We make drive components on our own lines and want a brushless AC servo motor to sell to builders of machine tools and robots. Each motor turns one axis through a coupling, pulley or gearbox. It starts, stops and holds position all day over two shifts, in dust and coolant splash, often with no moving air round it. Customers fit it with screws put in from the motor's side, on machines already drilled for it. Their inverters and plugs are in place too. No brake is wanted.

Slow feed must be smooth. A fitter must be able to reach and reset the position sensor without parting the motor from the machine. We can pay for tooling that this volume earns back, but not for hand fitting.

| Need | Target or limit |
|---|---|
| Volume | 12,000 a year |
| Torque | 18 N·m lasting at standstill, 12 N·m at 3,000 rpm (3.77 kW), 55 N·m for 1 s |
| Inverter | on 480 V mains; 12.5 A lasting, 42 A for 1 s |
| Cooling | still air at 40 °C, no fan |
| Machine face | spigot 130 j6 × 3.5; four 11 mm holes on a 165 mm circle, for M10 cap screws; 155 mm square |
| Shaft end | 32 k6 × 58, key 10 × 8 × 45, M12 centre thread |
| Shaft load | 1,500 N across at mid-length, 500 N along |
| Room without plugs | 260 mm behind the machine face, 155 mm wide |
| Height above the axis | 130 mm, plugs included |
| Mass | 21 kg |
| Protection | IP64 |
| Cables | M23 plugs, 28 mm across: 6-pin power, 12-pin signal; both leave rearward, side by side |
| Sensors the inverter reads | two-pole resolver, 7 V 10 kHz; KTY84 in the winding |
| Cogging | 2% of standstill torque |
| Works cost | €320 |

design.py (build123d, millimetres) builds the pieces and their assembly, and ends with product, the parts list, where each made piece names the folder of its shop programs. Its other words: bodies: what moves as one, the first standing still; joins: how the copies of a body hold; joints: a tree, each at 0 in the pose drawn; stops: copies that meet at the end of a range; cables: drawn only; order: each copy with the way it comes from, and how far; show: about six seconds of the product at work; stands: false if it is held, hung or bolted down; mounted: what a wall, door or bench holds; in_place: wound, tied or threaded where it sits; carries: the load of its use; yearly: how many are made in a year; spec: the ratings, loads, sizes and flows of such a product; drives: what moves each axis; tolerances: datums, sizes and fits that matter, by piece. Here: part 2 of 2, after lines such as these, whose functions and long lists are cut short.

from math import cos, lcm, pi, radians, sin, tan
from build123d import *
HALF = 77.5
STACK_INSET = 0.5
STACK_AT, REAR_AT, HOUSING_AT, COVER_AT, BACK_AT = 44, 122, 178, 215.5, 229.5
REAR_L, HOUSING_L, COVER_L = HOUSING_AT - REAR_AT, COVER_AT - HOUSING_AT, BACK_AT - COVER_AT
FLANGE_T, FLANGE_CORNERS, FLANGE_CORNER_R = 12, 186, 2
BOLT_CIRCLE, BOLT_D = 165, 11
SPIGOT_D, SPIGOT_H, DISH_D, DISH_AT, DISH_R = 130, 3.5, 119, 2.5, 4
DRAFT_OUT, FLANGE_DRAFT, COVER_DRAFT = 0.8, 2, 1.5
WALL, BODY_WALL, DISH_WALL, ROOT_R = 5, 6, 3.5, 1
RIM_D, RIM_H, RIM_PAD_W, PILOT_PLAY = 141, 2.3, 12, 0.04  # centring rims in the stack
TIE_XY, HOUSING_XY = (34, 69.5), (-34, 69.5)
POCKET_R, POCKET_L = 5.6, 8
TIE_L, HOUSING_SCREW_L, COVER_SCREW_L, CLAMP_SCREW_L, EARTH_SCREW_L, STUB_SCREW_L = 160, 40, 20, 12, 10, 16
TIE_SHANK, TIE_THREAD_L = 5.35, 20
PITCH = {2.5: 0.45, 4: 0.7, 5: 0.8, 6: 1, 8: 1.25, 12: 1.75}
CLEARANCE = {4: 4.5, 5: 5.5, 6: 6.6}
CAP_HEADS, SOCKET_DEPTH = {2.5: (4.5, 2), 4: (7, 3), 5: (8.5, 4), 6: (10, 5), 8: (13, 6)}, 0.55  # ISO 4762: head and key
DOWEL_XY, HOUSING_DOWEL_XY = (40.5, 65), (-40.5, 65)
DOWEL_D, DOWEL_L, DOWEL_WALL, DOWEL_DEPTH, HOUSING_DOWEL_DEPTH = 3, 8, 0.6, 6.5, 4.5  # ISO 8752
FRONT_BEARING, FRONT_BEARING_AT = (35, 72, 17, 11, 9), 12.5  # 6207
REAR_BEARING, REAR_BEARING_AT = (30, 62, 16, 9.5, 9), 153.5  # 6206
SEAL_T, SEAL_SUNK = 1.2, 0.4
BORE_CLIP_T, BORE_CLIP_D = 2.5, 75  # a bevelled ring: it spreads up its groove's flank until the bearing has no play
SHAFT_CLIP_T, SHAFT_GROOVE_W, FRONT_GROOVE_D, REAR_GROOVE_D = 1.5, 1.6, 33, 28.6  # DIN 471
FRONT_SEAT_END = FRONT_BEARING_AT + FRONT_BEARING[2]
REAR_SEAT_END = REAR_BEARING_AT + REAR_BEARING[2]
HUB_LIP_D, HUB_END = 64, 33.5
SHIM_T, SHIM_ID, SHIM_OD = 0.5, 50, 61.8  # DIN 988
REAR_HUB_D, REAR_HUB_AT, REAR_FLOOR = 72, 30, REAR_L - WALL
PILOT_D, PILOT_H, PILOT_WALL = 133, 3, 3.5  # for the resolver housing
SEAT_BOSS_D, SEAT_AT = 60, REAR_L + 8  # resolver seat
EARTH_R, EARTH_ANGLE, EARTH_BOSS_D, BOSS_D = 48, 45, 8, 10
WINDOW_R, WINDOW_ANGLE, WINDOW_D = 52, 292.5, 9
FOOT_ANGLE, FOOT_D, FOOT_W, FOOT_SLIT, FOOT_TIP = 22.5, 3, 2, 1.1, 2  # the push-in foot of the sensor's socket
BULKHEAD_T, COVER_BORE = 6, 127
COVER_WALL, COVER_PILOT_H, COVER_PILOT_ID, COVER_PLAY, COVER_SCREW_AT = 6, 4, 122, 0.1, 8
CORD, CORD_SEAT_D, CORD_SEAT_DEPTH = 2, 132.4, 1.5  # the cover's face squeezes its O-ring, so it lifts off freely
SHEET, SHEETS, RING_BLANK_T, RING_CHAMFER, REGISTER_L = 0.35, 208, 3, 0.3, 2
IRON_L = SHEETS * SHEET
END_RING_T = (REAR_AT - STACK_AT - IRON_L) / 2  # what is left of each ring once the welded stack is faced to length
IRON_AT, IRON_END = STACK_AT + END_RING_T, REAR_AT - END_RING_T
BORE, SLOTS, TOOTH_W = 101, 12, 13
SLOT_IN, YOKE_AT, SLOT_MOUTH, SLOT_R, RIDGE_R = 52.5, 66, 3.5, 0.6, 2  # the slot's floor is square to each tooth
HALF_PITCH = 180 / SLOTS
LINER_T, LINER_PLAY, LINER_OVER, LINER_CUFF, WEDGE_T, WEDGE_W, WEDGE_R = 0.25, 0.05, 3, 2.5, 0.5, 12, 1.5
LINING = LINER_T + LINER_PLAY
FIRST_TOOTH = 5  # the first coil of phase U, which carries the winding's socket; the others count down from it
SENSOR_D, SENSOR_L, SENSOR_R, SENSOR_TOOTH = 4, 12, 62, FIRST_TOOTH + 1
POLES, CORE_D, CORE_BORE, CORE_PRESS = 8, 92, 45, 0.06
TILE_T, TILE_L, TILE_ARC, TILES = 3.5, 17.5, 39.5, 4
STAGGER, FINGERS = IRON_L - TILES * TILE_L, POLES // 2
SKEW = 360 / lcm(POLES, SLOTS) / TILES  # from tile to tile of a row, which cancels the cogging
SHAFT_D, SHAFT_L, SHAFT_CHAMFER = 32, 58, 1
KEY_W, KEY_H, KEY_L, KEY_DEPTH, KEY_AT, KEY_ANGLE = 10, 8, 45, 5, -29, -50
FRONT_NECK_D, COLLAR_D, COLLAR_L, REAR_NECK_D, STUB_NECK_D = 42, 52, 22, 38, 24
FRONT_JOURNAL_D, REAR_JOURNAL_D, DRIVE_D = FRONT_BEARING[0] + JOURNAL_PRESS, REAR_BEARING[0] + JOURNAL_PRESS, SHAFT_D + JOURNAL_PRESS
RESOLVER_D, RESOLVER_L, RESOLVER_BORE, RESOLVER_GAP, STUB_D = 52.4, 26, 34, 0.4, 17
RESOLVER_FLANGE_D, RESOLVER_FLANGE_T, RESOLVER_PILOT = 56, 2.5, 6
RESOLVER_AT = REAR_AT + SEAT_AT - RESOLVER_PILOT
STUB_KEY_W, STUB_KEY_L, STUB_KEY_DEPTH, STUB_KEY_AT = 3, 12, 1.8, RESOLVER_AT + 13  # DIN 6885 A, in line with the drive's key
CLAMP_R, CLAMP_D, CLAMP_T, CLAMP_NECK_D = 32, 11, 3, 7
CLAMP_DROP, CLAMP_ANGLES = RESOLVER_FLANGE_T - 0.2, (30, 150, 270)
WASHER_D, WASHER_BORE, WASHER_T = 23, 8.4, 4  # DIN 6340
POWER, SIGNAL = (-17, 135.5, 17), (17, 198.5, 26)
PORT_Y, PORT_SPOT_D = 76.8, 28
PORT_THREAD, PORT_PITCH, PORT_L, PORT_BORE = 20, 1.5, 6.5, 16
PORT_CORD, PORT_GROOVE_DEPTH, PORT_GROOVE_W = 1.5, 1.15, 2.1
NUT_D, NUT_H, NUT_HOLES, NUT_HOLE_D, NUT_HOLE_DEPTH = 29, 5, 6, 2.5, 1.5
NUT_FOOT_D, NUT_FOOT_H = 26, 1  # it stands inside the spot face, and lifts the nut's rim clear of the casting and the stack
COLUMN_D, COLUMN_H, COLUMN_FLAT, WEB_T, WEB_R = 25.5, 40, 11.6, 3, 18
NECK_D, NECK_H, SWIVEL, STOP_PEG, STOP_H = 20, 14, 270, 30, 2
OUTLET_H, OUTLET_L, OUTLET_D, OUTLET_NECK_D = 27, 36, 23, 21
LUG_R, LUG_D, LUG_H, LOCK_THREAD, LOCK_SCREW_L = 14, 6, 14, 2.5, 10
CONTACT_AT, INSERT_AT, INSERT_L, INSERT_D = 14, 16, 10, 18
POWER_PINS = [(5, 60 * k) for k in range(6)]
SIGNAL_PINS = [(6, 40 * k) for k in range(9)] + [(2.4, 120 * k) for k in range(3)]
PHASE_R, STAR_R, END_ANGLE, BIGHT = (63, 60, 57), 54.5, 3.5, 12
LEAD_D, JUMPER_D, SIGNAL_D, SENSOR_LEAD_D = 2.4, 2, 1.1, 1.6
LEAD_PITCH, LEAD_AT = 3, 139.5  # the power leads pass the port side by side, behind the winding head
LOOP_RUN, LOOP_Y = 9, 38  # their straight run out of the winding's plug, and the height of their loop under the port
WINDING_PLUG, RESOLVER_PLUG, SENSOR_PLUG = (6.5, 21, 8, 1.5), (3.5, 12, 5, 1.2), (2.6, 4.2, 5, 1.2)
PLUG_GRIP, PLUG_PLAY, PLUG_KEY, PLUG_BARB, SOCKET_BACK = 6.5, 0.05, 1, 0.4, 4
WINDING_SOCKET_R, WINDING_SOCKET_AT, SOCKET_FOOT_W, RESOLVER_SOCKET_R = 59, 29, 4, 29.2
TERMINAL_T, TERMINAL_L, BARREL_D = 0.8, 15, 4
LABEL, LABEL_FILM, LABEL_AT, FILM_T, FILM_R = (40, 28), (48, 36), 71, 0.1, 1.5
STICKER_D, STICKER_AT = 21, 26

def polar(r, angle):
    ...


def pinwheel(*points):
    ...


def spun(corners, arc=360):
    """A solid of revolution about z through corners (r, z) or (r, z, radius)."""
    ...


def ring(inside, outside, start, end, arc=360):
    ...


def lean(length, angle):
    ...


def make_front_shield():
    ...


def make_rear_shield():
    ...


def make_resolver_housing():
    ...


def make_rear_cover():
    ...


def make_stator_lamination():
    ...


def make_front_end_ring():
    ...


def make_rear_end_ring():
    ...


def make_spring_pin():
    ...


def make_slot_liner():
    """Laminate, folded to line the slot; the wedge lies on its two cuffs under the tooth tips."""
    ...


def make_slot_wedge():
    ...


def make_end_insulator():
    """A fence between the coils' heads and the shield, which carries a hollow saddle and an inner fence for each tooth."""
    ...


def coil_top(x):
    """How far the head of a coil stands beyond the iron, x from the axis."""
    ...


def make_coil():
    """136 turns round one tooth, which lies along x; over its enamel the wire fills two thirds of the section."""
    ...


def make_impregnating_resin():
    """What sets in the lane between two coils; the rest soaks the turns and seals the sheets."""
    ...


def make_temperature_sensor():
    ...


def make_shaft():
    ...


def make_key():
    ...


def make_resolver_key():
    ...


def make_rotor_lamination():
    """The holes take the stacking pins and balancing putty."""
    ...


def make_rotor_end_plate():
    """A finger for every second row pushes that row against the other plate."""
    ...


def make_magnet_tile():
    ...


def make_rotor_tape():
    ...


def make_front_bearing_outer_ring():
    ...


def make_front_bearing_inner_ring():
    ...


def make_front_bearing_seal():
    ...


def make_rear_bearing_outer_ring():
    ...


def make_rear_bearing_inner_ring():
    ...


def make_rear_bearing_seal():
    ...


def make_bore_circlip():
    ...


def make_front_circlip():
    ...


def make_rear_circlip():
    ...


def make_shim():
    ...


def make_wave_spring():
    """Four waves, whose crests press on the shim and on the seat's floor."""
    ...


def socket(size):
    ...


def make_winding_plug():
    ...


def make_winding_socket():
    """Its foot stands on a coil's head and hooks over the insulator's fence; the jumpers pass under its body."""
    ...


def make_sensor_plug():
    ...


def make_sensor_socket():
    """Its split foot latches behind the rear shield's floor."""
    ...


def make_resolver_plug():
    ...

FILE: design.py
def make_resolver_stator():
    with BuildPart() as stator:
        add(ring(RESOLVER_BORE, RESOLVER_D - 0.02, 0, RESOLVER_L))
        add(ring(RESOLVER_BORE, RESOLVER_FLANGE_D, RESOLVER_PILOT, RESOLVER_PILOT + RESOLVER_FLANGE_T))
        with Locations((0, RESOLVER_D / 2 - 1, RESOLVER_L)):
            Box(RESOLVER_PLUG[1], 3, RESOLVER_PLUG[2] + SOCKET_BACK, align=(Align.CENTER, Align.CENTER, Align.MAX))
        with Locations(Pos(0, RESOLVER_SOCKET_R, RESOLVER_L) * Rot(0, 0, 90)):
            add(socket(RESOLVER_PLUG))
    return stator.part


def make_resolver_rotor():
    outside = RESOLVER_BORE - 2 * RESOLVER_GAP
    with BuildPart() as rotor:
        add(ring(STUB_D + 0.02, outside, 0, RESOLVER_L))
        add(ring(outside - 6, outside, RESOLVER_L / 2 + 1, RESOLVER_L / 2 + 4), mode=Mode.SUBTRACT)
        Box(STUB_D / 2 - STUB_KEY_DEPTH + STUB_KEY_W + 0.2, STUB_KEY_W + 0.02, RESOLVER_L, align=(Align.MIN, Align.CENTER, Align.MIN), mode=Mode.SUBTRACT)
    return rotor.part


def make_resolver_clamp():
    """Its head lies on the resolver's flange; tightened, it rocks down onto the far edge of its neck."""
    with BuildPart() as clamp:
        add(ring(CLEARANCE[4], CLAMP_D, 0, CLAMP_T))
        add(ring(CLEARANCE[4], CLAMP_NECK_D, -CLAMP_DROP, 0))
        fillet([edge for edge in clamp.edges().filter_by(GeomType.CIRCLE) if edge.radius > CLEARANCE[4] / 2 + 0.1], 0.2)
    return clamp.part


def make_resolver_washer():
    return ring(WASHER_BORE, WASHER_D, 0, WASHER_T)


def cap_screw(thread, length):
    """ISO 4762."""
    head, key = CAP_HEADS[thread]
    r, edge = thread / 2, thread / 10
    with BuildPart() as screw:
        add(spun([(0, -length), (r - edge, -length), (r, edge - length), (r, 0), (head / 2, 0), (head / 2, thread - edge), (head / 2 - edge, thread), (0, thread)]))
        with BuildSketch(Plane.XY.offset(thread)):
            RegularPolygon(key / 2, 6, major_radius=False)
        extrude(amount=-SOCKET_DEPTH * thread, mode=Mode.SUBTRACT)
    return screw.part


def make_tie_screw():
    """Longer than M6 cap screws are stocked; its shank stays at the size on which the thread is rolled."""
    with BuildPart() as screw:
        add(cap_screw(6, TIE_L))
        add(ring(TIE_SHANK, 7, TIE_THREAD_L - TIE_L, 0), mode=Mode.SUBTRACT)
    return screw.part


def make_housing_screw():
    return cap_screw(5, HOUSING_SCREW_L)


def make_cover_screw():
    return cap_screw(5, COVER_SCREW_L)


def make_clamp_screw():
    return cap_screw(4, CLAMP_SCREW_L)


def make_earth_screw():
    return cap_screw(4, EARTH_SCREW_L)


def make_resolver_screw():
    return cap_screw(8, STUB_SCREW_L)


def make_lock_screw():
    return cap_screw(LOCK_THREAD, LOCK_SCREW_L)


def make_earth_terminal():
    with BuildPart() as terminal:
        with BuildSketch():
            Circle(4)
            Rectangle(TERMINAL_L - 4, BARREL_D - 1, align=(Align.MIN, Align.CENTER))
            Circle(2.15, mode=Mode.SUBTRACT)
        extrude(amount=TERMINAL_T)
        with BuildSketch(Plane.YZ.offset(TERMINAL_L)):
            with Locations((0, BARREL_D / 2 + 0.1)):
                Circle(BARREL_D / 2)
        extrude(amount=-7)
    return terminal.part


def make_grommet():
    r, bore = WINDOW_D / 2, SENSOR_LEAD_D + 0.1
    return spun([(bore, -2), (r - 0.5, -2), (r + 0.7, 0), (r, 0), (r, WALL), (r + 1.5, WALL), (r + 1.5, WALL + 1.5, 1), (bore, WALL + 1.5)])


def o_ring(bore, cord):
    with BuildPart() as seal:
        Torus((bore + cord) / 2, cord / 2)
    return seal.part


def make_cover_seal():
    return o_ring(COVER_BORE, CORD)


def make_connector_seal():
    return o_ring(PORT_THREAD, PORT_CORD)


def make_connector_nut():
    """A round nut with holes for a pin spanner. It locks a base at the angle to which that is set, and squeezes its O-ring."""
    thread, groove, foot = PORT_THREAD / 2, PORT_THREAD / 2 + PORT_GROOVE_W, NUT_FOOT_D / 2
    with BuildPart() as nut:
        add(spun([(thread, PORT_GROOVE_DEPTH), (groove, PORT_GROOVE_DEPTH), (groove, 0), (foot, 0), (foot, NUT_FOOT_H), (NUT_D / 2, NUT_FOOT_H),
                  (NUT_D / 2, NUT_H), (thread, NUT_H)]))
        with PolarLocations(NUT_D / 2, NUT_HOLES):
            with Locations((0, 0, (NUT_FOOT_H + NUT_H) / 2)):
                Cylinder(NUT_HOLE_D / 2, 2 * NUT_HOLE_DEPTH, rotation=(0, 90, 0), mode=Mode.SUBTRACT)
    return nut.part


def connector_base():
    """A threaded sleeve. The elbow turns on its neck, behind a bead, until it meets the peg."""
    bore, thread, neck = PORT_BORE / 2, PORT_THREAD / 2, NECK_D / 2
    with BuildPart() as base:
        add(spun([(bore, -PORT_L, 0.6), (thread - 0.8, -PORT_L), (thread, 0.8 - PORT_L), (neck, 8), (neck + 0.8, 8), (neck + 0.8, 10), (neck, 10), (neck, NECK_H),
                  (bore, NECK_H)]))
        add(ring(PORT_BORE + 1, NECK_D, NECK_H, NECK_H + STOP_H, STOP_PEG).rotate(Axis.Z, -STOP_PEG / 2))
    return base.part


def connector_elbow(outlet):
    """A column with the outlet along x; outlet: its radius and distance from the column's axis, as far as the thread."""
    column, room, lug_arc = COLUMN_D / 2, NECK_D / 2 + 0.05, 360 - SWIVEL - STOP_PEG
    along = Plane((0, 0, OUTLET_H), x_dir=(0, 1, 0), z_dir=(1, 0, 0))
    with BuildPart() as elbow:
        add(spun([(0, NUT_H + 0.05), (column + 0.25, NUT_H + 0.05), (column - 0.25, COLUMN_H, 1), (0, COLUMN_H)]))
        # The flat over the lock screw's lug, and the web under the outlet
        with Locations((-COLUMN_FLAT, 0, LUG_H)):
            Box(LUG_D, COLUMN_D, COLUMN_H, align=(Align.MAX, Align.CENTER, Align.MIN), mode=Mode.SUBTRACT)
        with Locations((0, 0, NUT_H + 0.5)):
            Box(WEB_R, WEB_T, OUTLET_H - NUT_H, align=(Align.MIN, Align.CENTER, Align.MIN))
        add(along * spun([(0, 0), (OUTLET_NECK_D / 2, 0), *outlet, (OUTLET_D / 2, OUTLET_L - 0.8), (OUTLET_D / 2 - 0.8, OUTLET_L), (0, OUTLET_L)]))
        with BuildSketch(Plane.XY.offset(NUT_H + 0.5)):
            with Locations((1.5 - LUG_R, 0)):
                SlotCenterToCenter(3, LUG_D)
        extrude(amount=LUG_H - NUT_H - 0.5)
        add(spun([(0, 0), (room, 0), (room, 7.95), (room + 0.8, 7.95), (room + 0.8, 10.05), (room, 10.05), (room, COLUMN_H - 2.5), (0, COLUMN_H - 2.5)]),
            mode=Mode.SUBTRACT)
        add(along * spun([(0, 0), (INSERT_D / 2, 0), (INSERT_D / 2, INSERT_AT + INSERT_L), (OUTLET_D / 2 - 1.5, INSERT_AT + INSERT_L),
                          (OUTLET_D / 2 - 1.5, OUTLET_L), (0, OUTLET_L)]), mode=Mode.SUBTRACT)
        add(ring(PORT_BORE + 1, NECK_D + 1, NECK_H + 0.1, NECK_H + STOP_H, lug_arc).rotate(Axis.Z, 180 - lug_arc / 2))
        # The key that lets the plug in one way only
        with Locations((INSERT_AT + INSERT_L, 0, OUTLET_H + OUTLET_D / 2 - 1.8)):
            Box(OUTLET_L - INSERT_AT - INSERT_L - 2, 2, 1.4, align=(Align.MIN, Align.CENTER, Align.CENTER))
        with Locations((-LUG_R, 0)):
            Cylinder(LOCK_THREAD / 2, 2 * LUG_H, mode=Mode.SUBTRACT)
    return elbow.part


def connector_insert(pins, pin_d):
    """The contact carrier with its pins, along z from the column's axis."""
    with BuildPart() as insert:
        with BuildSketch(Plane.XY.offset(INSERT_AT)):
            Circle(INSERT_D / 2)
        extrude(amount=INSERT_L)
        with BuildSketch(Plane.XY.offset(CONTACT_AT)):
            with Locations(*[polar(*pin) for pin in pins]):
                Circle(pin_d / 2)
        extrude(amount=OUTLET_L - CONTACT_AT - 2.5)
    return insert.part


def make_power_connector_base():
    return connector_base()


def make_power_connector_elbow():
    return connector_elbow([(10.5, 12), (12, 18), (13, 18), (13, 22), (11, 22), (11, 23.5), (11.5, 24)])


def make_power_connector_insert():
    return connector_insert(POWER_PINS, 2)


def make_signal_connector_base():
    return connector_base()


def make_signal_connector_elbow():
    return connector_elbow([(10.5, 16), (12, 17), (12, 18.5), (11, 18.5), (11, 20), (12, 20), (12, 21.5), (10.8, 21.5), (10.8, 24), (11.5, 24.5)])


def make_signal_connector_insert():
    return connector_insert(SIGNAL_PINS, 1)


def film(size):
    with BuildPart() as sheet:
        with BuildSketch():
            RectangleRounded(*size, FILM_R)
        extrude(amount=FILM_T)
    return sheet.part


def make_rating_label():
    return film(LABEL)


def make_label_film():
    return film(LABEL_FILM)


def make_warning_sticker():
    with BuildPart() as sticker:
        with BuildSketch():
            Circle(STICKER_D / 2)
        extrude(amount=FILM_T)
    return sticker.part


# Places
MOTOR = Plane((0, 0, HALF), x_dir=(-1, 0, 0), z_dir=(0, 1, 0)).location
FLIP, UPRIGHT = Rot(180, 0, 0), Rot(-90, 0, 0)
OUTLET = Plane((0, 0, OUTLET_H), x_dir=(0, 1, 0), z_dir=(1, 0, 0)).location


def at(depth, turn=0, xy=(0, 0)):
    return MOTOR * Pos(*xy, depth) * Rot(0, 0, turn)


def on_top(x, y, depth):
    return MOTOR * Pos(x, y, depth) * UPRIGHT


def base_place(connector):
    return on_top(connector[0], PORT_Y, connector[1]) * Rot(0, 0, -90)


def elbow_place(connector):
    return base_place(connector) * Rot(0, 0, -connector[2])


def tooth_angle(k):
    return (2 * k + 1) * HALF_PITCH


SLOT_ANGLES = [2 * k * HALF_PITCH for k in range(SLOTS)]
ROWS = [(KEY_ANGLE + 360 / POLES * pole, 0 if pole % 2 else STAGGER) for pole in range(POLES)]
SENSOR_PLACE = at(IRON_END + coil_top(SENSOR_R) + SENSOR_D / 2 / cos(radians(HALF_PITCH)), tooth_angle(SENSOR_TOOTH)) * Pos(SENSOR_R, 0) * FLIP * UPRIGHT
EARTH_PLACE = at(REAR_AT + REAR_HUB_AT, EARTH_ANGLE + 90, polar(EARTH_R, EARTH_ANGLE)) * FLIP
WINDING_PLUG_PLACE = at(IRON_END + WINDING_SOCKET_AT, tooth_angle(FIRST_TOOTH)) * Pos(WINDING_SOCKET_R, 0)
RESOLVER_PLUG_PLACE = at(RESOLVER_AT + RESOLVER_L, 90, (0, RESOLVER_SOCKET_R))
SENSOR_PLUG_PLACE = at(HOUSING_AT + SENSOR_PLUG[2] + SOCKET_BACK, FOOT_ANGLE) * Pos(WINDOW_R, 0)
DOWEL_PLACES = [at(IRON_AT - DOWEL_L, 0, DOWEL_XY), at(IRON_END, 0, DOWEL_XY), at(HOUSING_AT - HOUSING_DOWEL_DEPTH, 0, HOUSING_DOWEL_XY)]
CLAMP_AT = REAR_AT + SEAT_AT + RESOLVER_FLANGE_T
STACK_TOP = HALF - STACK_INSET

if __name__ == "__main__":
    stator_lamination, liner, wedge, resin = make_stator_lamination(), make_slot_liner(), make_slot_wedge(), make_impregnating_resin()
    spring_pin, connector_nut = make_spring_pin(), make_connector_nut()
    insulator, coil, rotor_lamination, end_plate, tile = make_end_insulator(), make_coil(), make_rotor_lamination(), make_rotor_end_plate(), make_magnet_tile()
    front_seal, rear_seal, clamp, connector_seal = make_front_bearing_seal(), make_rear_bearing_seal(), make_resolver_clamp(), make_connector_seal()
    tie_screw, housing_screw, cover_screw, clamp_screw, lock_screw = make_tie_screw(), make_housing_screw(), make_cover_screw(), make_clamp_screw(), make_lock_screw()
    assembly = Compound(children=[
        at(0) * make_front_shield(),  # Front shield-1
        at(REAR_AT) * make_rear_shield(),  # Rear shield-1
        at(HOUSING_AT) * make_resolver_housing(),  # Resolver housing-1
        at(COVER_AT) * make_rear_cover(),  # Rear cover-1
        at(COVER_AT - CORD_SEAT_DEPTH / 2) * make_cover_seal(),  # Cover seal-1
        at(STACK_AT) * make_front_end_ring(),  # Front end ring-1
        at(IRON_END) * make_rear_end_ring(),  # Rear end ring-1
        *[place * spring_pin for place in DOWEL_PLACES],  # Spring pin
        *[at(IRON_AT + k * SHEET) * stator_lamination for k in range(SHEETS)],  # Stator lamination
        *[at(IRON_AT - LINER_OVER, angle) * liner for angle in SLOT_ANGLES],  # Slot liner
        *[at(IRON_AT + IRON_L / 2, angle) * Pos(SLOT_IN + LINING, 0) * Rot(0, 90, 0) * wedge for angle in SLOT_ANGLES],  # Slot wedge
        at(IRON_AT, HALF_PITCH) * FLIP * insulator,  # End insulator-1
        at(IRON_END, HALF_PITCH) * insulator,  # End insulator-2
        *[at(IRON_AT + IRON_L / 2, tooth_angle(k)) * coil for k in range(SLOTS)],  # Coil
        *[at(IRON_AT, angle) * resin for angle in SLOT_ANGLES],  # Impregnating resin
        SENSOR_PLACE * make_temperature_sensor(),  # Temperature sensor-1
        WINDING_PLUG_PLACE * make_winding_socket(),  # Winding socket-1
        WINDING_PLUG_PLACE * make_winding_plug(),  # Winding plug-1
        SENSOR_PLUG_PLACE * make_sensor_socket(),  # Sensor socket-1
        SENSOR_PLUG_PLACE * make_sensor_plug(),  # Sensor plug-1
        RESOLVER_PLUG_PLACE * make_resolver_plug(),  # Resolver plug-1
        at(0, KEY_ANGLE) * make_shaft(),  # Shaft-1
        at(KEY_AT, KEY_ANGLE) * Pos(SHAFT_D / 2 - KEY_DEPTH, 0) * make_key(),  # Key-1
        *[at(IRON_AT + k * SHEET, KEY_ANGLE) * rotor_lamination for k in range(SHEETS)],  # Rotor lamination
        at(IRON_AT, KEY_ANGLE) * end_plate,  # Rotor end plate-1
        at(IRON_END, KEY_ANGLE + 360 / POLES) * FLIP * end_plate,  # Rotor end plate-2
        *[at(IRON_AT + start + k * TILE_L, angle + (k - (TILES - 1) / 2) * SKEW) * tile for k in range(TILES) for angle, start in ROWS],  # Magnet tile
        at(IRON_AT) * make_rotor_tape(),  # Rotor tape-1
        at(FRONT_BEARING_AT) * make_front_bearing_outer_ring(),  # Front bearing outer ring-1
        at(FRONT_BEARING_AT) * make_front_bearing_inner_ring(),  # Front bearing inner ring-1
        *[at(depth) * front_seal for depth in (FRONT_BEARING_AT + SEAL_SUNK, FRONT_SEAT_END - SEAL_SUNK - SEAL_T)],  # Front bearing seal
        at(REAR_BEARING_AT) * make_rear_bearing_outer_ring(),  # Rear bearing outer ring-1
        at(REAR_BEARING_AT) * make_rear_bearing_inner_ring(),  # Rear bearing inner ring-1
        *[at(depth) * rear_seal for depth in (REAR_BEARING_AT + SEAL_SUNK, REAR_SEAT_END - SEAL_SUNK - SEAL_T)],  # Rear bearing seal
        at(FRONT_BEARING_AT - BORE_CLIP_T, 125) * make_bore_circlip(),  # Bore circlip-1
        at(FRONT_BEARING_AT - SHAFT_CLIP_T, KEY_ANGLE) * make_front_circlip(),  # Front circlip-1
        at(REAR_SEAT_END) * make_rear_circlip(),  # Rear circlip-1
        at(REAR_SEAT_END) * make_shim(),  # Shim-1
        at(REAR_SEAT_END + SHIM_T) * make_wave_spring(),  # Wave spring-1
        at(RESOLVER_AT) * make_resolver_stator(),  # Resolver stator-1
        at(RESOLVER_AT, KEY_ANGLE) * make_resolver_rotor(),  # Resolver rotor-1
        at(STUB_KEY_AT, KEY_ANGLE) * Pos(STUB_D / 2 - STUB_KEY_DEPTH, 0) * make_resolver_key(),  # Resolver key-1
        at(RESOLVER_AT + RESOLVER_L) * make_resolver_washer(),  # Resolver washer-1
        at(RESOLVER_AT + RESOLVER_L + WASHER_T) * make_resolver_screw(),  # Resolver screw, thread lock-1
        *[at(CLAMP_AT, angle, polar(CLAMP_R, angle)) * clamp for angle in CLAMP_ANGLES],  # Resolver clamp
        *[at(CLAMP_AT + CLAMP_T, angle, polar(CLAMP_R, angle)) * clamp_screw for angle in CLAMP_ANGLES],  # Clamp screw, thread lock
        EARTH_PLACE * make_earth_terminal(),  # Earth terminal-1
        EARTH_PLACE * Pos(0, 0, TERMINAL_T) * make_earth_screw(),  # Earth screw-1
        at(REAR_AT + REAR_FLOOR, 0, polar(WINDOW_R, WINDOW_ANGLE)) * make_grommet(),  # Grommet-1
        *[at(HOUSING_AT - POCKET_L, 0, xy) * tie_screw for xy in pinwheel(TIE_XY)],  # Tie screw
        *[at(COVER_AT - POCKET_L, 0, xy) * housing_screw for xy in pinwheel(HOUSING_XY)],  # Housing screw
        *[at(COVER_AT + COVER_SCREW_AT, 0, xy) * cover_screw for xy in pinwheel(TIE_XY)],  # Cover screw, thread lock
        base_place(POWER) * make_power_connector_base(),  # Power connector base-1
        elbow_place(POWER) * make_power_connector_elbow(),  # Power connector elbow-1
        elbow_place(POWER) * OUTLET * make_power_connector_insert(),  # Power connector insert-1
        base_place(SIGNAL) * make_signal_connector_base(),  # Signal connector base-1
        elbow_place(SIGNAL) * make_signal_connector_elbow(),  # Signal connector elbow-1
        elbow_place(SIGNAL) * OUTLET * make_signal_connector_insert(),  # Signal connector insert-1
        *[base_place(c) * connector_nut for c in (POWER, SIGNAL)],  # Connector nut
        *[base_place(c) * Pos(0, 0, PORT_GROOVE_DEPTH / 2) * connector_seal for c in (POWER, SIGNAL)],  # Connector seal
        *[elbow_place(c) * Pos(-LUG_R, 0, NUT_H + LOCK_SCREW_L) * lock_screw for c in (POWER, SIGNAL)],  # Lock screw
        on_top(0, STACK_TOP, LABEL_AT) * make_rating_label(),  # Rating label-1
        on_top(0, STACK_TOP + FILM_T, LABEL_AT) * make_label_film(),  # Label film-1
        on_top(0, STACK_TOP - lean(STICKER_AT - FLANGE_T, DRAFT_OUT), STICKER_AT) * Rot(DRAFT_OUT, 0, 0) * make_warning_sticker(),  # Warning sticker-1
    ])


def copies(name, count):
    return [f"{name}-{k + 1}" for k in range(count)]


def world(point, place=MOTOR):
    return (place * Pos(*point)).position


def heading(way, place=MOTOR):
    return list(world(way, place) - place.position)


def wire(d, colour, corners, elbow):
    """A wire along straight runs between corners, bent at each corner to 3.3 diameters. Its last bend and its end turn with the elbow."""
    points = [(corners[0], (corners[1] - corners[0]).normalized())]
    for before, corner, after in zip(corners, corners[1:], corners[2:]):
        come, go = (corner - before).normalized(), (after - corner).normalized()
        reach = lean(3.3 * d, come.get_angle(go) / 2)
        points += [(corner - come * reach, come), (corner + go * reach, go)] if reach > 0.01 else [(corner, go)]
    points.append((corners[-1], points[-1][1]))
    bodies = ["frame"] * (len(points) - 3) + [elbow] * 3
    return {"d": d, "finish": colour, "through": [[body, list(point), list(way)] for body, (point, way) in zip(bodies, points)]}


def on_head(r, angle, lift=0):
    """A point on the rear winding head, or lift behind it."""
    return world((*polar(r, angle), IRON_END + coil_top(r) + lift))


def coil_angle(k):
    return tooth_angle(FIRST_TOOTH - k)


def jumper(first, second, r):
    """From one coil to another, lying on the winding head."""
    stations = [(coil_angle(first) - END_ANGLE, 0), *[(coil_angle(k) - HALF_PITCH, JUMPER_D / 2) for k in range(first, second)], (coil_angle(second) + END_ANGLE, 0)]
    through = [["frame", list(on_head(r, angle, lift)), heading((*polar(1, angle - 90), 0))] for angle, lift in stations]
    return {"d": JUMPER_D, "finish": "yellow plastic", "through": through}


def phase_tail(coil):
    """From the start of a coil to the winding's socket, which stands on coil 0."""
    r, side = PHASE_R[coil % 3], (-coil or 1)
    start = on_head(r, coil_angle(coil) + END_ANGLE * (coil or 1))
    end = world((r - WINDING_SOCKET_R - 1, side * (WINDING_PLUG[1] / 2 if coil else SOCKET_FOOT_W), -WINDING_PLUG[2] - SOCKET_BACK), WINDING_PLUG_PLACE)
    return {"d": JUMPER_D, "finish": "yellow plastic", "through": [["frame", list(point), list((end - start).normalized())] for point in (start, end)]}


def into_connector(connector, pin):
    """Up through the base and round the elbow to a pin. Nothing grips the wires there, so they follow the swivel out of their slack."""
    across, up = polar(*pin)
    corners = [*[(-up, across, z) for z in (-PORT_L - 1, OUTLET_H + up)], (CONTACT_AT, across, OUTLET_H + up)]
    return [world(corner, elbow_place(connector)) for corner in corners]


def lead_x(k):
    return POWER[0] + (k - 1.5) * LEAD_PITCH


def lead(colour, start, k):
    """The k-th of the four power leads."""
    port = world((lead_x(k), PORT_Y - PORT_L + 2, LEAD_AT))
    return wire(LEAD_D, colour, [*start, port, *into_connector(POWER, POWER_PINS[(k + 3) % 6])[1:]], "power elbow")


def service_loop(k):
    """From the winding's plug to the port: long enough to plug in with the shield 60 off the stack, and too short to reach the rotor."""
    x, depth = (1 - k) * LEAD_PITCH, IRON_END + WINDING_SOCKET_AT + PLUG_GRIP / 2
    r, side = WINDING_SOCKET_R + x, WINDING_PLUG[1] / 2 + WINDING_PLUG[3]
    out = [world((x, -side - run, PLUG_GRIP / 2), WINDING_PLUG_PLACE) for run in (0, LOOP_RUN + x)]
    return [*out, world((lead_x(k), LOOP_Y + x, depth)), world((lead_x(k), r - 4, LEAD_AT))]


def earth_loop():
    """Slack, so that it is the last lead to go taut."""
    out = [world((TERMINAL_L + run, 0, BARREL_D / 2 + 0.1), EARTH_PLACE) for run in (0, 12)]
    return [*out, world((4, 40, LEAD_AT + 4)), world((lead_x(3), 42, LEAD_AT))]


def sensor_lead(side):
    """Laced and baked onto the winding head, then through the grommet and round to its socket; this slack is drawn through as the shield goes on."""
    x, depth = side * (SENSOR_LEAD_D / 2 + 0.05), HOUSING_AT + 8
    tip = [world((x, 0, -SENSOR_L / 2 - run), SENSOR_PLACE) for run in (0, 5)]
    laced = [on_head(SENSOR_R + x, tooth_angle(SENSOR_TOOTH) + turn, JUMPER_D + SENSOR_LEAD_D / 2) for turn in (25, 45, 65)]
    way = [(WINDOW_ANGLE, REAR_AT + REAR_HUB_AT + 5), *[(WINDOW_ANGLE + turn, depth) for turn in (0, 30, 55)]]
    end = [world((x, -SENSOR_PLUG[1] / 2 - SENSOR_PLUG[3] - run, -SENSOR_PLUG[2]), SENSOR_PLUG_PLACE) for run in (8, 0)]
    return wire(SENSOR_LEAD_D, "white plastic", [*tip, *laced, *[world((*polar(WINDOW_R + x, angle), z)) for angle, z in way], *end], "frame")


def signal_wire(colour, start, pin):
    under, *rest = into_connector(SIGNAL, SIGNAL_PINS[pin])
    return wire(SIGNAL_D, f"{colour} plastic", [*start, under - Vector(UP) * BIGHT, *rest], "signal elbow")


def sensor_start(side):
    out = [world((side * 0.7, SENSOR_PLUG[1] / 2 + SENSOR_PLUG[3] + run, PLUG_GRIP / 2), SENSOR_PLUG_PLACE) for run in (0, 8)]
    return [*out, world((*polar(WINDOW_R - 4 + side * 0.7, 60), HOUSING_AT + 7))]


def resolver_start(k):
    """Out of the plug, and through a bight that lets it be drawn and the resolver be turned."""
    y = 5 - 2 * k
    corners = [(0, y, PLUG_GRIP), (0, y, BIGHT), (BIGHT + 4, y - 6, BIGHT), (BIGHT + 8, y - 12, 0)]
    return [world(corner, RESOLVER_PLUG_PLACE) for corner in corners]


STATOR_SHEETS, ROTOR_SHEETS, TILE_COPIES = copies("Stator lamination", SHEETS), copies("Rotor lamination", SHEETS), copies("Magnet tile", TILES * len(ROWS))
STACK = ["Front end ring-1", *STATOR_SHEETS, "Rear end ring-1"]
COILS, LINERS, WEDGES, RESIN = copies("Coil", SLOTS), copies("Slot liner", SLOTS), copies("Slot wedge", SLOTS), copies("Impregnating resin", SLOTS)
FRONT, BACK, UP, DOWN = [0, -1, 0], [0, 1, 0], [0, 0, 1], [0, 0, -1]
KEY_WAY = heading((*polar(1, KEY_ANGLE), 0))
FRONT_BEARING_PARTS = ["Front bearing outer ring-1", "Front bearing inner ring-1", *copies("Front bearing seal", 2)]
REAR_BEARING_PARTS = ["Rear bearing outer ring-1", "Rear bearing inner ring-1", *copies("Rear bearing seal", 2)]
FRONT_BEARING_NAME = "ball bearing 6207-2RSL C3 35x72x17, low-friction FKM seals, grease for 150 C"
REAR_BEARING_NAME = "ball bearing 6206-2RZ C3 30x62x16, non-contact FKM seals, grease for 150 C"
RESOLVER_NAME = "frameless resolver size 21, 2 poles, 7 V 10 kHz, with keyway and socket"
POWER_NAME = "M23 angled swivel power connector, 6 pins, 630 V 28 A, with leads"
SIGNAL_NAME = "M23 angled swivel signal connector, 12 pins, 160 V 7 A, with leads"
LAMINATE = "aramid-polyester-aramid laminate NMN"
RESOLVER_WIRES = [("red", 4), ("black", 5), ("yellow", 6), ("blue", 7), ("white", 8), ("brown", 0)]  # with their pins
CASTING, IRON, PLATED = "#78796b aluminium", "#5a5045 steel", "#55512f zinc"
PORT_THREADS = [{"male": True, "d": PORT_THREAD, "pitch": PORT_PITCH, "from": [0, 0, NUT_H + PORT_PITCH], "to": [0, 0, -PORT_L]}]
NUT_THREADS = [{"male": False, "d": PORT_THREAD, "pitch": PORT_PITCH, "from": [0, 0, PORT_GROOVE_DEPTH], "to": [0, 0, NUT_H]}]
TIE_THREADS = [{"male": True, "d": 6, "pitch": PITCH[6], "from": [0, 0, -TIE_L], "to": [0, 0, TIE_THREAD_L - TIE_L]}]
LUG_THREADS = [{"male": False, "d": LOCK_THREAD, "pitch": PITCH[LOCK_THREAD], "from": [-LUG_R, 0, LUG_H], "to": [-LUG_R, 0, NUT_H + 0.5]}]


def made(folder, material, finish, **more):
    return {"folder": folder, "material": material, "finish": finish, **more}


def bought(name, material, finish, grams, **more):
    return {"bought": name, "material": material, "finish": finish, "grams": grams, **more}


def put(names, way, travel):
    return {"put": [names] if isinstance(names, str) else names, "from": way, "travel": travel}


def swivel(name, connector):
    return {"name": f"{name} swivel", "type": "hinge", "on": "frame", "moves": f"{name} elbow", "at": list(base_place(connector).position), "axis": UP,
            "range": [connector[2] - SWIVEL / 2, connector[2] + SWIVEL / 2],
            "holds_by": [f"{piece}-{1 + (connector is SIGNAL)}" for piece in ("Lock screw", "Connector nut")]}


def connector_parts(name):
    return [f"{name} connector {part}-1" for part in ("base", "elbow", "insert")]


def connector_group(name, k):
    steps = [{"put": connector_parts(name)}, put(f"Connector nut-{k}", DOWN, 15), put(f"Connector seal-{k}", DOWN, 10), put(f"Lock screw-{k}", UP, 40)]
    return {"group": f"{name} connector", "steps": steps}

def ring_tolerances(outer_face):
    """Held on the welded stack, from the stator's bore: the registers lie on its axis within 0.05, and the faces 78 +- 0.06 apart."""
    face, register = [HALF - 3, 5, outer_face], [*polar(RIM_D / 2, 45), END_RING_T / 2]
    return {"general": "ISO 2768-mK", "datums": [face, register], "features": [
        {"at": face, "place": 0.03}, {"at": register, "size": "H7", "position": 0.05}, {"at": [*DOWEL_XY, END_RING_T / 2], "size": "H12", "position": 0.05}]}


product = {
    "name": "AC servo motor",
    "yearly": 12000,
    "pieces": {
        "Front shield": made("front_shield", "aluminium A380", CASTING),
        "Rear shield": made("rear_shield", "aluminium A380", CASTING),
        "Resolver housing": made("resolver_housing", "aluminium A380", CASTING),
        "Rear cover": made("rear_cover", "aluminium A380", CASTING),
        "Stator lamination": made("stator_lamination", "electrical steel M270-35A", IRON),
        "Front end ring": made("front_end_ring", "steel DC01", IRON),
        "Rear end ring": made("rear_end_ring", "steel DC01", IRON),
        "End insulator": made("end_insulator", "PPS-GF40", "black plastic"),
        "Shaft": made("shaft", "steel C45", "steel"),
        "Rotor lamination": made("rotor_lamination", "electrical steel M270-35A", IRON),
        "Rotor end plate": made("rotor_end_plate", "stainless steel 304", "stainless steel"),
        "Resolver clamp": made("resolver_clamp", "cold-heading steel C10C", "zinc steel"),
        "Tie screw": made("tie_screw", "bolt steel 23MnB4", "blackened steel", threads=TIE_THREADS),
        "Rating label": made("rating_label", "PET", "white plastic"),
        "Label film": made("label_film", "PET", "clear"),
        "Warning sticker": made("warning_sticker", "PET", "#d3181e plastic"),
        # Only the wire is bought: it is wound on the teeth, and the turns with their resin are drawn as one solid
        "Coil": bought("enamelled copper wire 0.71 mm, grade 2, class 200, stator winding of 136 turns", "copper", "copper", 112),
        # Only the strip is bought, slit to width: the slot-lining machine cuts, creases and pushes it in
        "Slot liner": bought(f"slot insulation, {LAMINATE} {LINER_T} mm, class 155", "aramid laminate", "white plastic", 1.3, flexible=True),
        "Slot wedge": bought(f"slot closure strip, {LAMINATE} {WEDGE_T} mm, class 155", "aramid laminate", "white plastic", 0.5, flexible=True),
        "Impregnating resin": bought("epoxy impregnating resin for vacuum and pressure, class 180", "epoxy resin", "#7a4a1c plastic", 3.2),
        "Temperature sensor": bought("temperature sensor KTY84-130, double sleeve and leads with reinforced insulation, 6 kV", "silicone", "white plastic", 0.3),
        "Magnet tile": bought("magnet tile NdFeB N38UH, nickel plated, 32 x 17.5 x 3.5", "NdFeB", "nickel", 15.2),
        "Rotor tape": bought("glass-fibre banding tape 10 x 0.15, two layers", "glass fibre", "#d9d2a8 plastic", 13),
        "Key": bought("parallel key DIN 6885 A 10x8x45", "steel C45", "steel", 27),
        "Resolver key": bought("parallel key DIN 6885 A 3x3x12", "steel C45", "steel", 0.8),
        "Spring pin": bought("slotted spring pin ISO 8752 3x8", "stainless spring steel 301", "stainless steel", 0.3),
        "Front bearing outer ring": bought(FRONT_BEARING_NAME, "bearing steel 100Cr6", "steel", 140),
        "Front bearing inner ring": bought(FRONT_BEARING_NAME, "bearing steel 100Cr6", "steel", 140),
        "Front bearing seal": bought(FRONT_BEARING_NAME, "rubber FKM", "#1558b0 rubber", 4),
        "Rear bearing outer ring": bought(REAR_BEARING_NAME, "bearing steel 100Cr6", "steel", 98),
        "Rear bearing inner ring": bought(REAR_BEARING_NAME, "bearing steel 100Cr6", "steel", 96),
        "Rear bearing seal": bought(REAR_BEARING_NAME, "rubber FKM", "#1558b0 rubber", 3),
        "Bore circlip": bought("bevelled circlip for a 72 bore, 72x2.5, 15 degrees", "spring steel", "blackened steel", 19, flexible=True),
        "Front circlip": bought("circlip DIN 471 35x1.5", "spring steel", "blackened steel", 4, flexible=True),
        "Rear circlip": bought("circlip DIN 471 30x1.5", "spring steel", "blackened steel", 3, flexible=True),
        "Shim": bought("shim ring DIN 988 50x62x0.5", "spring steel", "steel", 4),
        "Wave spring": bought("wave spring washer for a 62 mm bearing seat, 4.5 free, 250 N at 3", "spring steel", "blackened steel", 4, flexible=True),
        "Resolver stator": bought(RESOLVER_NAME, "steel", "#8a8a80 steel", 170),
        "Resolver rotor": bought(RESOLVER_NAME, "steel", "copper", 90),
        "Resolver washer": bought("hardened clamping washer DIN 6340 8.4x23x4", "steel", "blackened steel", 11),
        "Resolver screw, thread lock": {"bought": f"ISO4762 M8x{STUB_SCREW_L}"},
        "Clamp screw, thread lock": {"bought": f"ISO4762 M4x{CLAMP_SCREW_L}"},
        "Earth screw": {"bought": f"ISO4762 M4x{EARTH_SCREW_L}"},
        "Housing screw": {"bought": f"ISO4762 M5x{HOUSING_SCREW_L}"},
        "Cover screw, thread lock": {"bought": f"ISO4762 M5x{COVER_SCREW_L}"},
        "Lock screw": {"bought": f"ISO4762 M{LOCK_THREAD}x{LOCK_SCREW_L}", "finish": "zinc steel"},
        "Earth terminal": bought("serrated ring terminal M4 for 1.5 mm2, tinned", "copper", "tin", 1),
        "Grommet": bought("slit grommet for a 9 mm hole in a 5 mm wall", "silicone", "black rubber", 1),
        "Winding socket": bought("keyed latching socket, 3 poles, 630 V 40 A, 180 C", "PPS-GF40", "#b98a4a plastic", 5),
        "Winding plug": bought("keyed latching plug, 3 poles, 630 V 40 A, 180 C", "PPS-GF40", "#b98a4a plastic", 5),
        "Sensor socket": bought("keyed latching socket with push-in foot, 2 poles, 150 C", "PPS-GF40", "#b98a4a plastic", 0.5),
        "Sensor plug": bought("keyed latching plug, 2 poles, 150 C", "PPS-GF40", "#b98a4a plastic", 0.5),
        "Resolver plug": bought("keyed latching plug, 6 poles, 150 C", "PPS-GF40", "#b98a4a plastic", 1.4),
        "Cover seal": {"bought": f"ORING {COVER_BORE}x{CORD}", "material": "rubber FKM"},
        "Connector nut": bought("shouldered round lock nut M20x1.5 with side holes and O-ring recess, plated", "brass", PLATED, 13, threads=NUT_THREADS),
        "Connector seal": {"bought": f"ORING {PORT_THREAD}x{PORT_CORD}", "material": "rubber FKM"},
        "Power connector base": bought(POWER_NAME, "brass", PLATED, 20, threads=PORT_THREADS),
        "Power connector elbow": bought(POWER_NAME, "zinc", PLATED, 72, threads=LUG_THREADS),
        "Power connector insert": bought(POWER_NAME, "PA6-GF30 V0", "black plastic", 8),
        "Signal connector base": bought(SIGNAL_NAME, "brass", PLATED, 20, threads=PORT_THREADS),
        "Signal connector elbow": bought(SIGNAL_NAME, "zinc", PLATED, 68, threads=LUG_THREADS),
        "Signal connector insert": bought(SIGNAL_NAME, "PA6-GF30 V0", "black plastic", 6),
    },
    "bodies": {
        "frame": ["Front shield-1"],
        "rotor": ["Shaft-1", "Key-1", *ROTOR_SHEETS, *copies("Rotor end plate", 2), *TILE_COPIES, "Rotor tape-1", "Front bearing inner ring-1",
                  "Rear bearing inner ring-1", "Front circlip-1", "Rear circlip-1", "Resolver key-1", "Resolver rotor-1", "Resolver washer-1",
                  "Resolver screw, thread lock-1"],
        "power elbow": [*connector_parts("Power")[1:], "Lock screw-1"],
        "signal elbow": [*connector_parts("Signal")[1:], "Lock screw-2"],
    },
    "joins": [
        *[[a, b, "weld"] for a, b in zip(STACK, STACK[1:])],  # a laser seam in each side groove
        # Impregnating resin seals the stack and bonds the whole winding to all sheets; one partner is named for each piece
        *[[liner, STATOR_SHEETS[SHEETS // 2], "glue"] for liner in LINERS],
        *[[wedge, liner, "glue"] for wedge, liner in zip(WEDGES, LINERS)],
        ["End insulator-1", STATOR_SHEETS[0], "glue"], ["End insulator-2", STATOR_SHEETS[-1], "glue"],
        *[[resin, coil, "glue"] for resin, coil in zip(RESIN, COILS)],
        ["Temperature sensor-1", COILS[SENSOR_TOOTH], "glue"], ["Winding socket-1", COILS[FIRST_TOOTH], "glue"],  # laced on before the resin
        *[[coil, insulator, "tie"] for coil in COILS for insulator in copies("End insulator", 2)],  # wound round the tooth and both saddles
        # Anaerobic flange sealant between bare machined faces, which still touch and part again; the screws carry the load
        ["Front shield-1", STACK[0], "glue"], ["Rear shield-1", STACK[-1], "glue"], ["Resolver housing-1", "Rear shield-1", "glue"],
        *[[sheet, "Shaft-1", "press"] for sheet in ROTOR_SHEETS + copies("Rotor end plate", 2)],  # on the knurl
        # Each tile is bonded to all sheets under it, and the tape to all tiles; one partner is named for each
        *[[tile, ROTOR_SHEETS[(2 * (k // POLES) + 1) * SHEETS // (2 * TILES)], "glue"] for k, tile in enumerate(TILE_COPIES)],
        ["Rotor tape-1", TILE_COPIES[len(ROWS)], "glue"],
        ["Key-1", "Shaft-1", "press"], ["Front bearing inner ring-1", "Shaft-1", "press"], ["Rear bearing inner ring-1", "Shaft-1", "press"],
        ["Resolver key-1", "Shaft-1", "press"], ["Spring pin-3", "Rear shield-1", "press"],
        *[[f"Spring pin-{k + 1}", f"{end} {piece}-1", "press"] for k, end in enumerate(("Front", "Rear")) for piece in ("shield", "end ring")],
        ["Winding plug-1", "Winding socket-1", "snap"], ["Sensor plug-1", "Sensor socket-1", "snap"], ["Resolver plug-1", "Resolver stator-1", "snap"],
        ["Bore circlip-1", "Front shield-1", "snap"], ["Grommet-1", "Rear shield-1", "snap"], ["Sensor socket-1", "Rear shield-1", "snap"],
        # The label and the film's border stick to all sheets under them
        ["Rating label-1", STATOR_SHEETS[round((LABEL_AT - IRON_AT) / SHEET)], "glue"], ["Label film-1", "Rating label-1", "glue"],
        ["Warning sticker-1", "Front shield-1", "glue"],
    ],
    "joints": [{"name": "shaft", "type": "hinge", "on": "frame", "moves": "rotor", "at": [0, 0, HALF], "axis": BACK},
               swivel("power", POWER), swivel("signal", SIGNAL)],
    "stops": [{"joint": f"{name.lower()} swivel", "at": connector[2] + side * SWIVEL / 2, "between": connector_parts(name)[1::-1]}
              for name, connector in (("Power", POWER), ("Signal", SIGNAL)) for side in (-1, 1)],
    # 1.6 N m per ampere, 101 V per 1,000 rpm, 0.32 ohm a phase. The rated 18 N m lasts at standstill, and falls to 12 at 3,000 rpm.
    # Both lose about 180 W: at standstill in the copper; at speed 85 there, 60 in the iron, 15 in the magnets and 20 in the bearings.
    # All coils drive all tiles; one of each is named
    "drives": [{"joint": "shaft", "by": ["Coil-1", "Magnet tile-1"], "rated": 18, "peak": 55, "speed": 18000, "brake": False}],
    # Power: an inverter outside, on mains of 3 x 480 V at most, gives 11.3 A lasting through the power connector, and 37 A for a second at most;
    #   its load monitor holds the root mean square to 11.3 A, 40% of the connector's lasting 28 A.
    #   U, V and W (1.5 mm2) pass the winding's plug, and each feeds four coils in parallel, which end in the star ring.
    #   The earth lead has its own screw in the rear shield; the stack is bonded to that by its bare faces and a spring pin.
    # Signals, through the signal connector: the resolver's excitation (7 V, 10 kHz, 50 mA), sine and cosine, and the temperature sensor (2 mA),
    #   each through its own plug under the cover. The sensor and its leads have protective separation from the winding (EN 61800-5-1).
    # Fuses, current limit, the trip on the sensor's temperature and the stop circuit are the inverter's. There is no brake, fan or board.
    "cables": [
        *[lead("black plastic", service_loop(k), k) for k in range(3)],
        lead("#7fae2a plastic", earth_loop(), 3),
        *[phase_tail(coil) for coil in (-1, 0, 1)],
        *[jumper(k, k + 3, PHASE_R[k % 3]) for k in range(SLOTS - 3)],  # the starts of each phase's coils
        *[jumper(k, k + 1, STAR_R) for k in range(SLOTS - 1)],  # all ends
        *[sensor_lead(side) for side in (-1, 1)],
        *[signal_wire(colour, resolver_start(k), pin) for k, (colour, pin) in enumerate(RESOLVER_WIRES)],
        *[signal_wire("white", sensor_start(side), pin) for side, pin in ((-1, 3), (1, 2))],
    ],
    "order": [
        {"group": "stator", "steps": [
            # The sheets come off the die as a gauged pack, and are pressed and welded on a mandrel in their bore, from which both ends are then machined
            {"put": STACK[:1]}, *[put(sheet, BACK, 2) for sheet in STACK[1:]],
            put(LINERS, BACK, 80), put("End insulator-1", FRONT, 20), put("End insulator-2", BACK, 20),
            {"put": COILS, "in_place": "wound"}, put(WEDGES, BACK, 90), put(["Temperature sensor-1", "Winding socket-1"], BACK, 10),
            # Under vacuum and pressure, and baked at 150 C; end faces, registers, pin holes and sockets are masked
            {"put": RESIN, "in_place": "poured"}]},
        {"group": "rotor", "steps": [
            {"put": ROTOR_SHEETS[:1]}, *[put(sheet, BACK, 2) for sheet in ROTOR_SHEETS[1:]], put("Rotor end plate-2", BACK, 10), put("Shaft-1", BACK, 180),
            # A jig sets each ring of tiles on its glue, one step of the skew from the last; they are magnetised once the tape is on
            *[put(TILE_COPIES[k * len(ROWS):(k + 1) * len(ROWS)], FRONT, 80) for k in reversed(range(TILES))],
            put("Rotor end plate-1", FRONT, 115), {"put": ["Rotor tape-1"], "in_place": "wound"},
            put(REAR_BEARING_PARTS, BACK, 60), put("Rear circlip-1", BACK, 40), put("Resolver key-1", KEY_WAY, 5)]},
        {"group": "front end", "steps": [
            {"put": ["Front shield-1"]}, put("Spring pin-1", BACK, 10), put(FRONT_BEARING_PARTS, FRONT, 40), put("Bore circlip-1", FRONT, 20)]},
        # A connector comes with its leads and plugs, which hang free while it is screwed into its open casting with locking thread sealant.
        # It is backed off until the middle of its swivel points rearward, and its nut is tightened to 15 N m.
        connector_group("Power", 1), connector_group("Signal", 2),
        {"group": "rear end", "steps": [
            {"put": ["Rear shield-1"]}, put("@Power connector", UP, 15), put("Earth terminal-1", FRONT, 40), put("Earth screw-1", FRONT, 50),
            put("Spring pin-2", FRONT, 10), put("Spring pin-3", BACK, 10), put("Wave spring-1", FRONT, 60), put("Shim-1", FRONT, 60)]},
        {"group": "housing", "steps": [{"put": ["Resolver housing-1"]}, put("@Signal connector", UP, 15)]},
        # A sleeve on the inner ring presses the front bearing onto the shaft; the shield only rides along
        {"put": ["@rotor"]}, put("@front end", FRONT, 110), put("Front circlip-1", FRONT, 75),
        put("@stator", BACK, 185),  # on a guide that holds both ends of the shaft, against the magnets' pull
        # With the rear shield 60 off the stack, its plug goes into the winding's socket, and the sensor's socket through the window
        put("Winding plug-1", BACK, 15), put("@rear end", BACK, 95), put(copies("Tie screw", 4), BACK, 180),  # 6 N m, their heads set in sealant
        put(["Grommet-1", "Sensor socket-1"], BACK, 15),
        put(["Resolver stator-1", "Resolver rotor-1"], BACK, 30), put("Resolver washer-1", BACK, 10), put("Resolver screw, thread lock-1", BACK, 25),  # 4 N m
        put(copies("Resolver clamp", 3), BACK, 30), put(copies("Clamp screw, thread lock", 3), BACK, 35),  # 1.2 N m, once the zero is set
        put("@housing", BACK, 45), put(copies("Housing screw", 4), BACK, 55), put(["Resolver plug-1", "Sensor plug-1"], BACK, 40),
        {"group": "cover", "steps": [{"put": ["Rear cover-1"]}, put("Cover seal-1", FRONT, 10)]},
        put("@cover", BACK, 15), put(copies("Cover screw, thread lock", 4), BACK, 30),
        put("Key-1", KEY_WAY, 10), put(["Rating label-1", "Warning sticker-1"], UP, 10), put("Label film-1", UP, 10),
    ],
    "show": [{"move": {"power swivel": -100, "signal swivel": -55}, "seconds": 1},
             {"move": {"shaft": 360}, "seconds": 1.2}, {"move": {"shaft": 270}, "seconds": 0.6}, {"move": {"shaft": 1440}, "seconds": 2, "steady": True},
             {"move": {"power swivel": 0, "signal swivel": 0}, "seconds": 1}],
    # Registers, seats and run-outs add up to 0.2 of the 0.7 running gap at worst. Faces and shoulders add up to +-0.3 at the wave spring
    # (200 to 300 N) and between the resolver's halves.
    "tolerances": {
        "Front shield": {"general": "ISO 2768-mK", "datums": [[SPIGOT_D / 2 + 5, 0, 0], [SPIGOT_D / 2, 0, -SPIGOT_H / 2]], "features": [
            {"at": [SPIGOT_D / 2, 0, -SPIGOT_H / 2], "size": [-0.011, 0.014]},  # j6
            {"at": [FRONT_BEARING[1] / 2, 0, FRONT_SEAT_END - 5], "size": "H7", "position": 0.03, "ra": 0.8},
            {"at": [*polar((RIM_D - PILOT_PLAY) / 2, 45), STACK_AT + RIM_H / 2], "size": "js7", "position": 0.04},
            {"at": [HUB_LIP_D / 2 + 2, 0, FRONT_SEAT_END], "place": 0.03}, {"at": [HALF - 3, 0, STACK_AT], "place": 0.04},
            {"at": [*DOWEL_XY, STACK_AT - 2], "size": "H12", "position": 0.08}]},
        "Front end ring": ring_tolerances(0),
        "Rear end ring": ring_tolerances(END_RING_T),
        "Stator lamination": {"general": "ISO 2768-fH", "features": [{"at": [*polar(BORE / 2, HALF_PITCH), SHEET / 2], "size": [0, 0.1]}]},
        "Rotor lamination": {"general": "ISO 2768-fH", "features": [
            {"at": [CORE_BORE / 2, 0, SHEET / 2], "size": [-0.05, 0.03]}, {"at": [CORE_D / 2, 0, SHEET / 2], "size": [-0.1, 0]}]},
        "Rear shield": {"general": "ISO 2768-mK", "datums": [[HALF - 3, 0, 0], [*polar((RIM_D - PILOT_PLAY) / 2, 45), -RIM_H / 2]], "features": [
            {"at": [*polar((RIM_D - PILOT_PLAY) / 2, 45), -RIM_H / 2], "size": "js7"},
            {"at": [REAR_BEARING[1] / 2, 0, REAR_FLOOR - 10], "size": "H7", "position": 0.03, "ra": 0.8},
            {"at": [RESOLVER_D / 2, 0, SEAT_AT - 3], "size": "H7", "position": 0.03},
            {"at": [(PILOT_D - PILOT_PLAY) / 2, 0, REAR_L + PILOT_H / 2], "size": "h8"},
            {"at": [RESOLVER_D / 2 + 2, 0, REAR_FLOOR], "place": 0.03}, {"at": [RESOLVER_D / 2 + 2, 0, SEAT_AT], "place": 0.05},
            {"at": [*DOWEL_XY, 2], "size": "H12", "position": 0.08}]},
        "Resolver housing": {"general": "ISO 2768-mK", "features": [
            {"at": [*polar(PILOT_D / 2, 66), PILOT_H / 2], "size": "H8"}, {"at": [COVER_BORE / 2, 0, HOUSING_L - COVER_PILOT_H], "size": "H8"},
            {"at": [COVER_BORE / 2 + 1, 0, HOUSING_L - CORD_SEAT_DEPTH], "place": 0.05}, {"at": [HALF - 4, 0, HOUSING_L], "place": 0.05}]},
        "Rear cover": {"general": "ISO 2768-mK", "features": [{"at": [(COVER_BORE - COVER_PLAY) / 2, 0, -COVER_PILOT_H / 2], "size": "h8"}]},
        "Shaft": {"general": "ISO 2768-mK", "datums": [[FRONT_NECK_D / 2 - 2, 0, FRONT_SEAT_END], [FRONT_JOURNAL_D / 2, 0, FRONT_BEARING_AT + 5]], "features": [
            {"at": [-DRIVE_D / 2, 0, KEY_AT], "size": [-0.01, 0.006], "ra": 0.8},  # 32 k6
            {"at": [FRONT_JOURNAL_D / 2, 0, FRONT_BEARING_AT + 5], "size": [-0.01, 0.006], "ra": 0.8},  # 35 k6
            {"at": [REAR_JOURNAL_D / 2, 0, REAR_SEAT_END - 5], "size": [-0.01, 0.003], "position": 0.02, "ra": 0.8},  # 30 k6
            {"at": [(CORE_BORE + CORE_PRESS) / 2, 0, IRON_AT + IRON_L / 2], "size": "js8", "position": 0.04},  # before the knurl
            {"at": [-STUB_D / 2, 0, STUB_KEY_AT], "size": "h6", "position": 0.02},
            {"at": [REAR_NECK_D / 2 - 2, 0, REAR_BEARING_AT], "place": 0.05}, {"at": [STUB_NECK_D / 2 - 2, 0, RESOLVER_AT], "place": 0.05},
            {"at": [SHAFT_D / 2 - KEY_DEPTH + 2, 0, KEY_AT + KEY_L / 2], "size": [-0.021, 0.015]}]},  # the keyway, 10 P9
    },
    "stands": False,
    "mounted": ["Front shield-1"],
    "carries": [{"on": ["Shaft-1"], "newtons": 1500}],
    "spec": {"grams": 18600, "volts": 480, "watts": 3770, "ip": 64, "rpm": 3000, "mates": [["Front shield-1", f"PCD {BOLT_CIRCLE}"]],
             "loads": [{"on": "Shaft-1", "newtons": 500, "way": BACK, "at": [0, -SHAFT_L, HALF]}]},
}
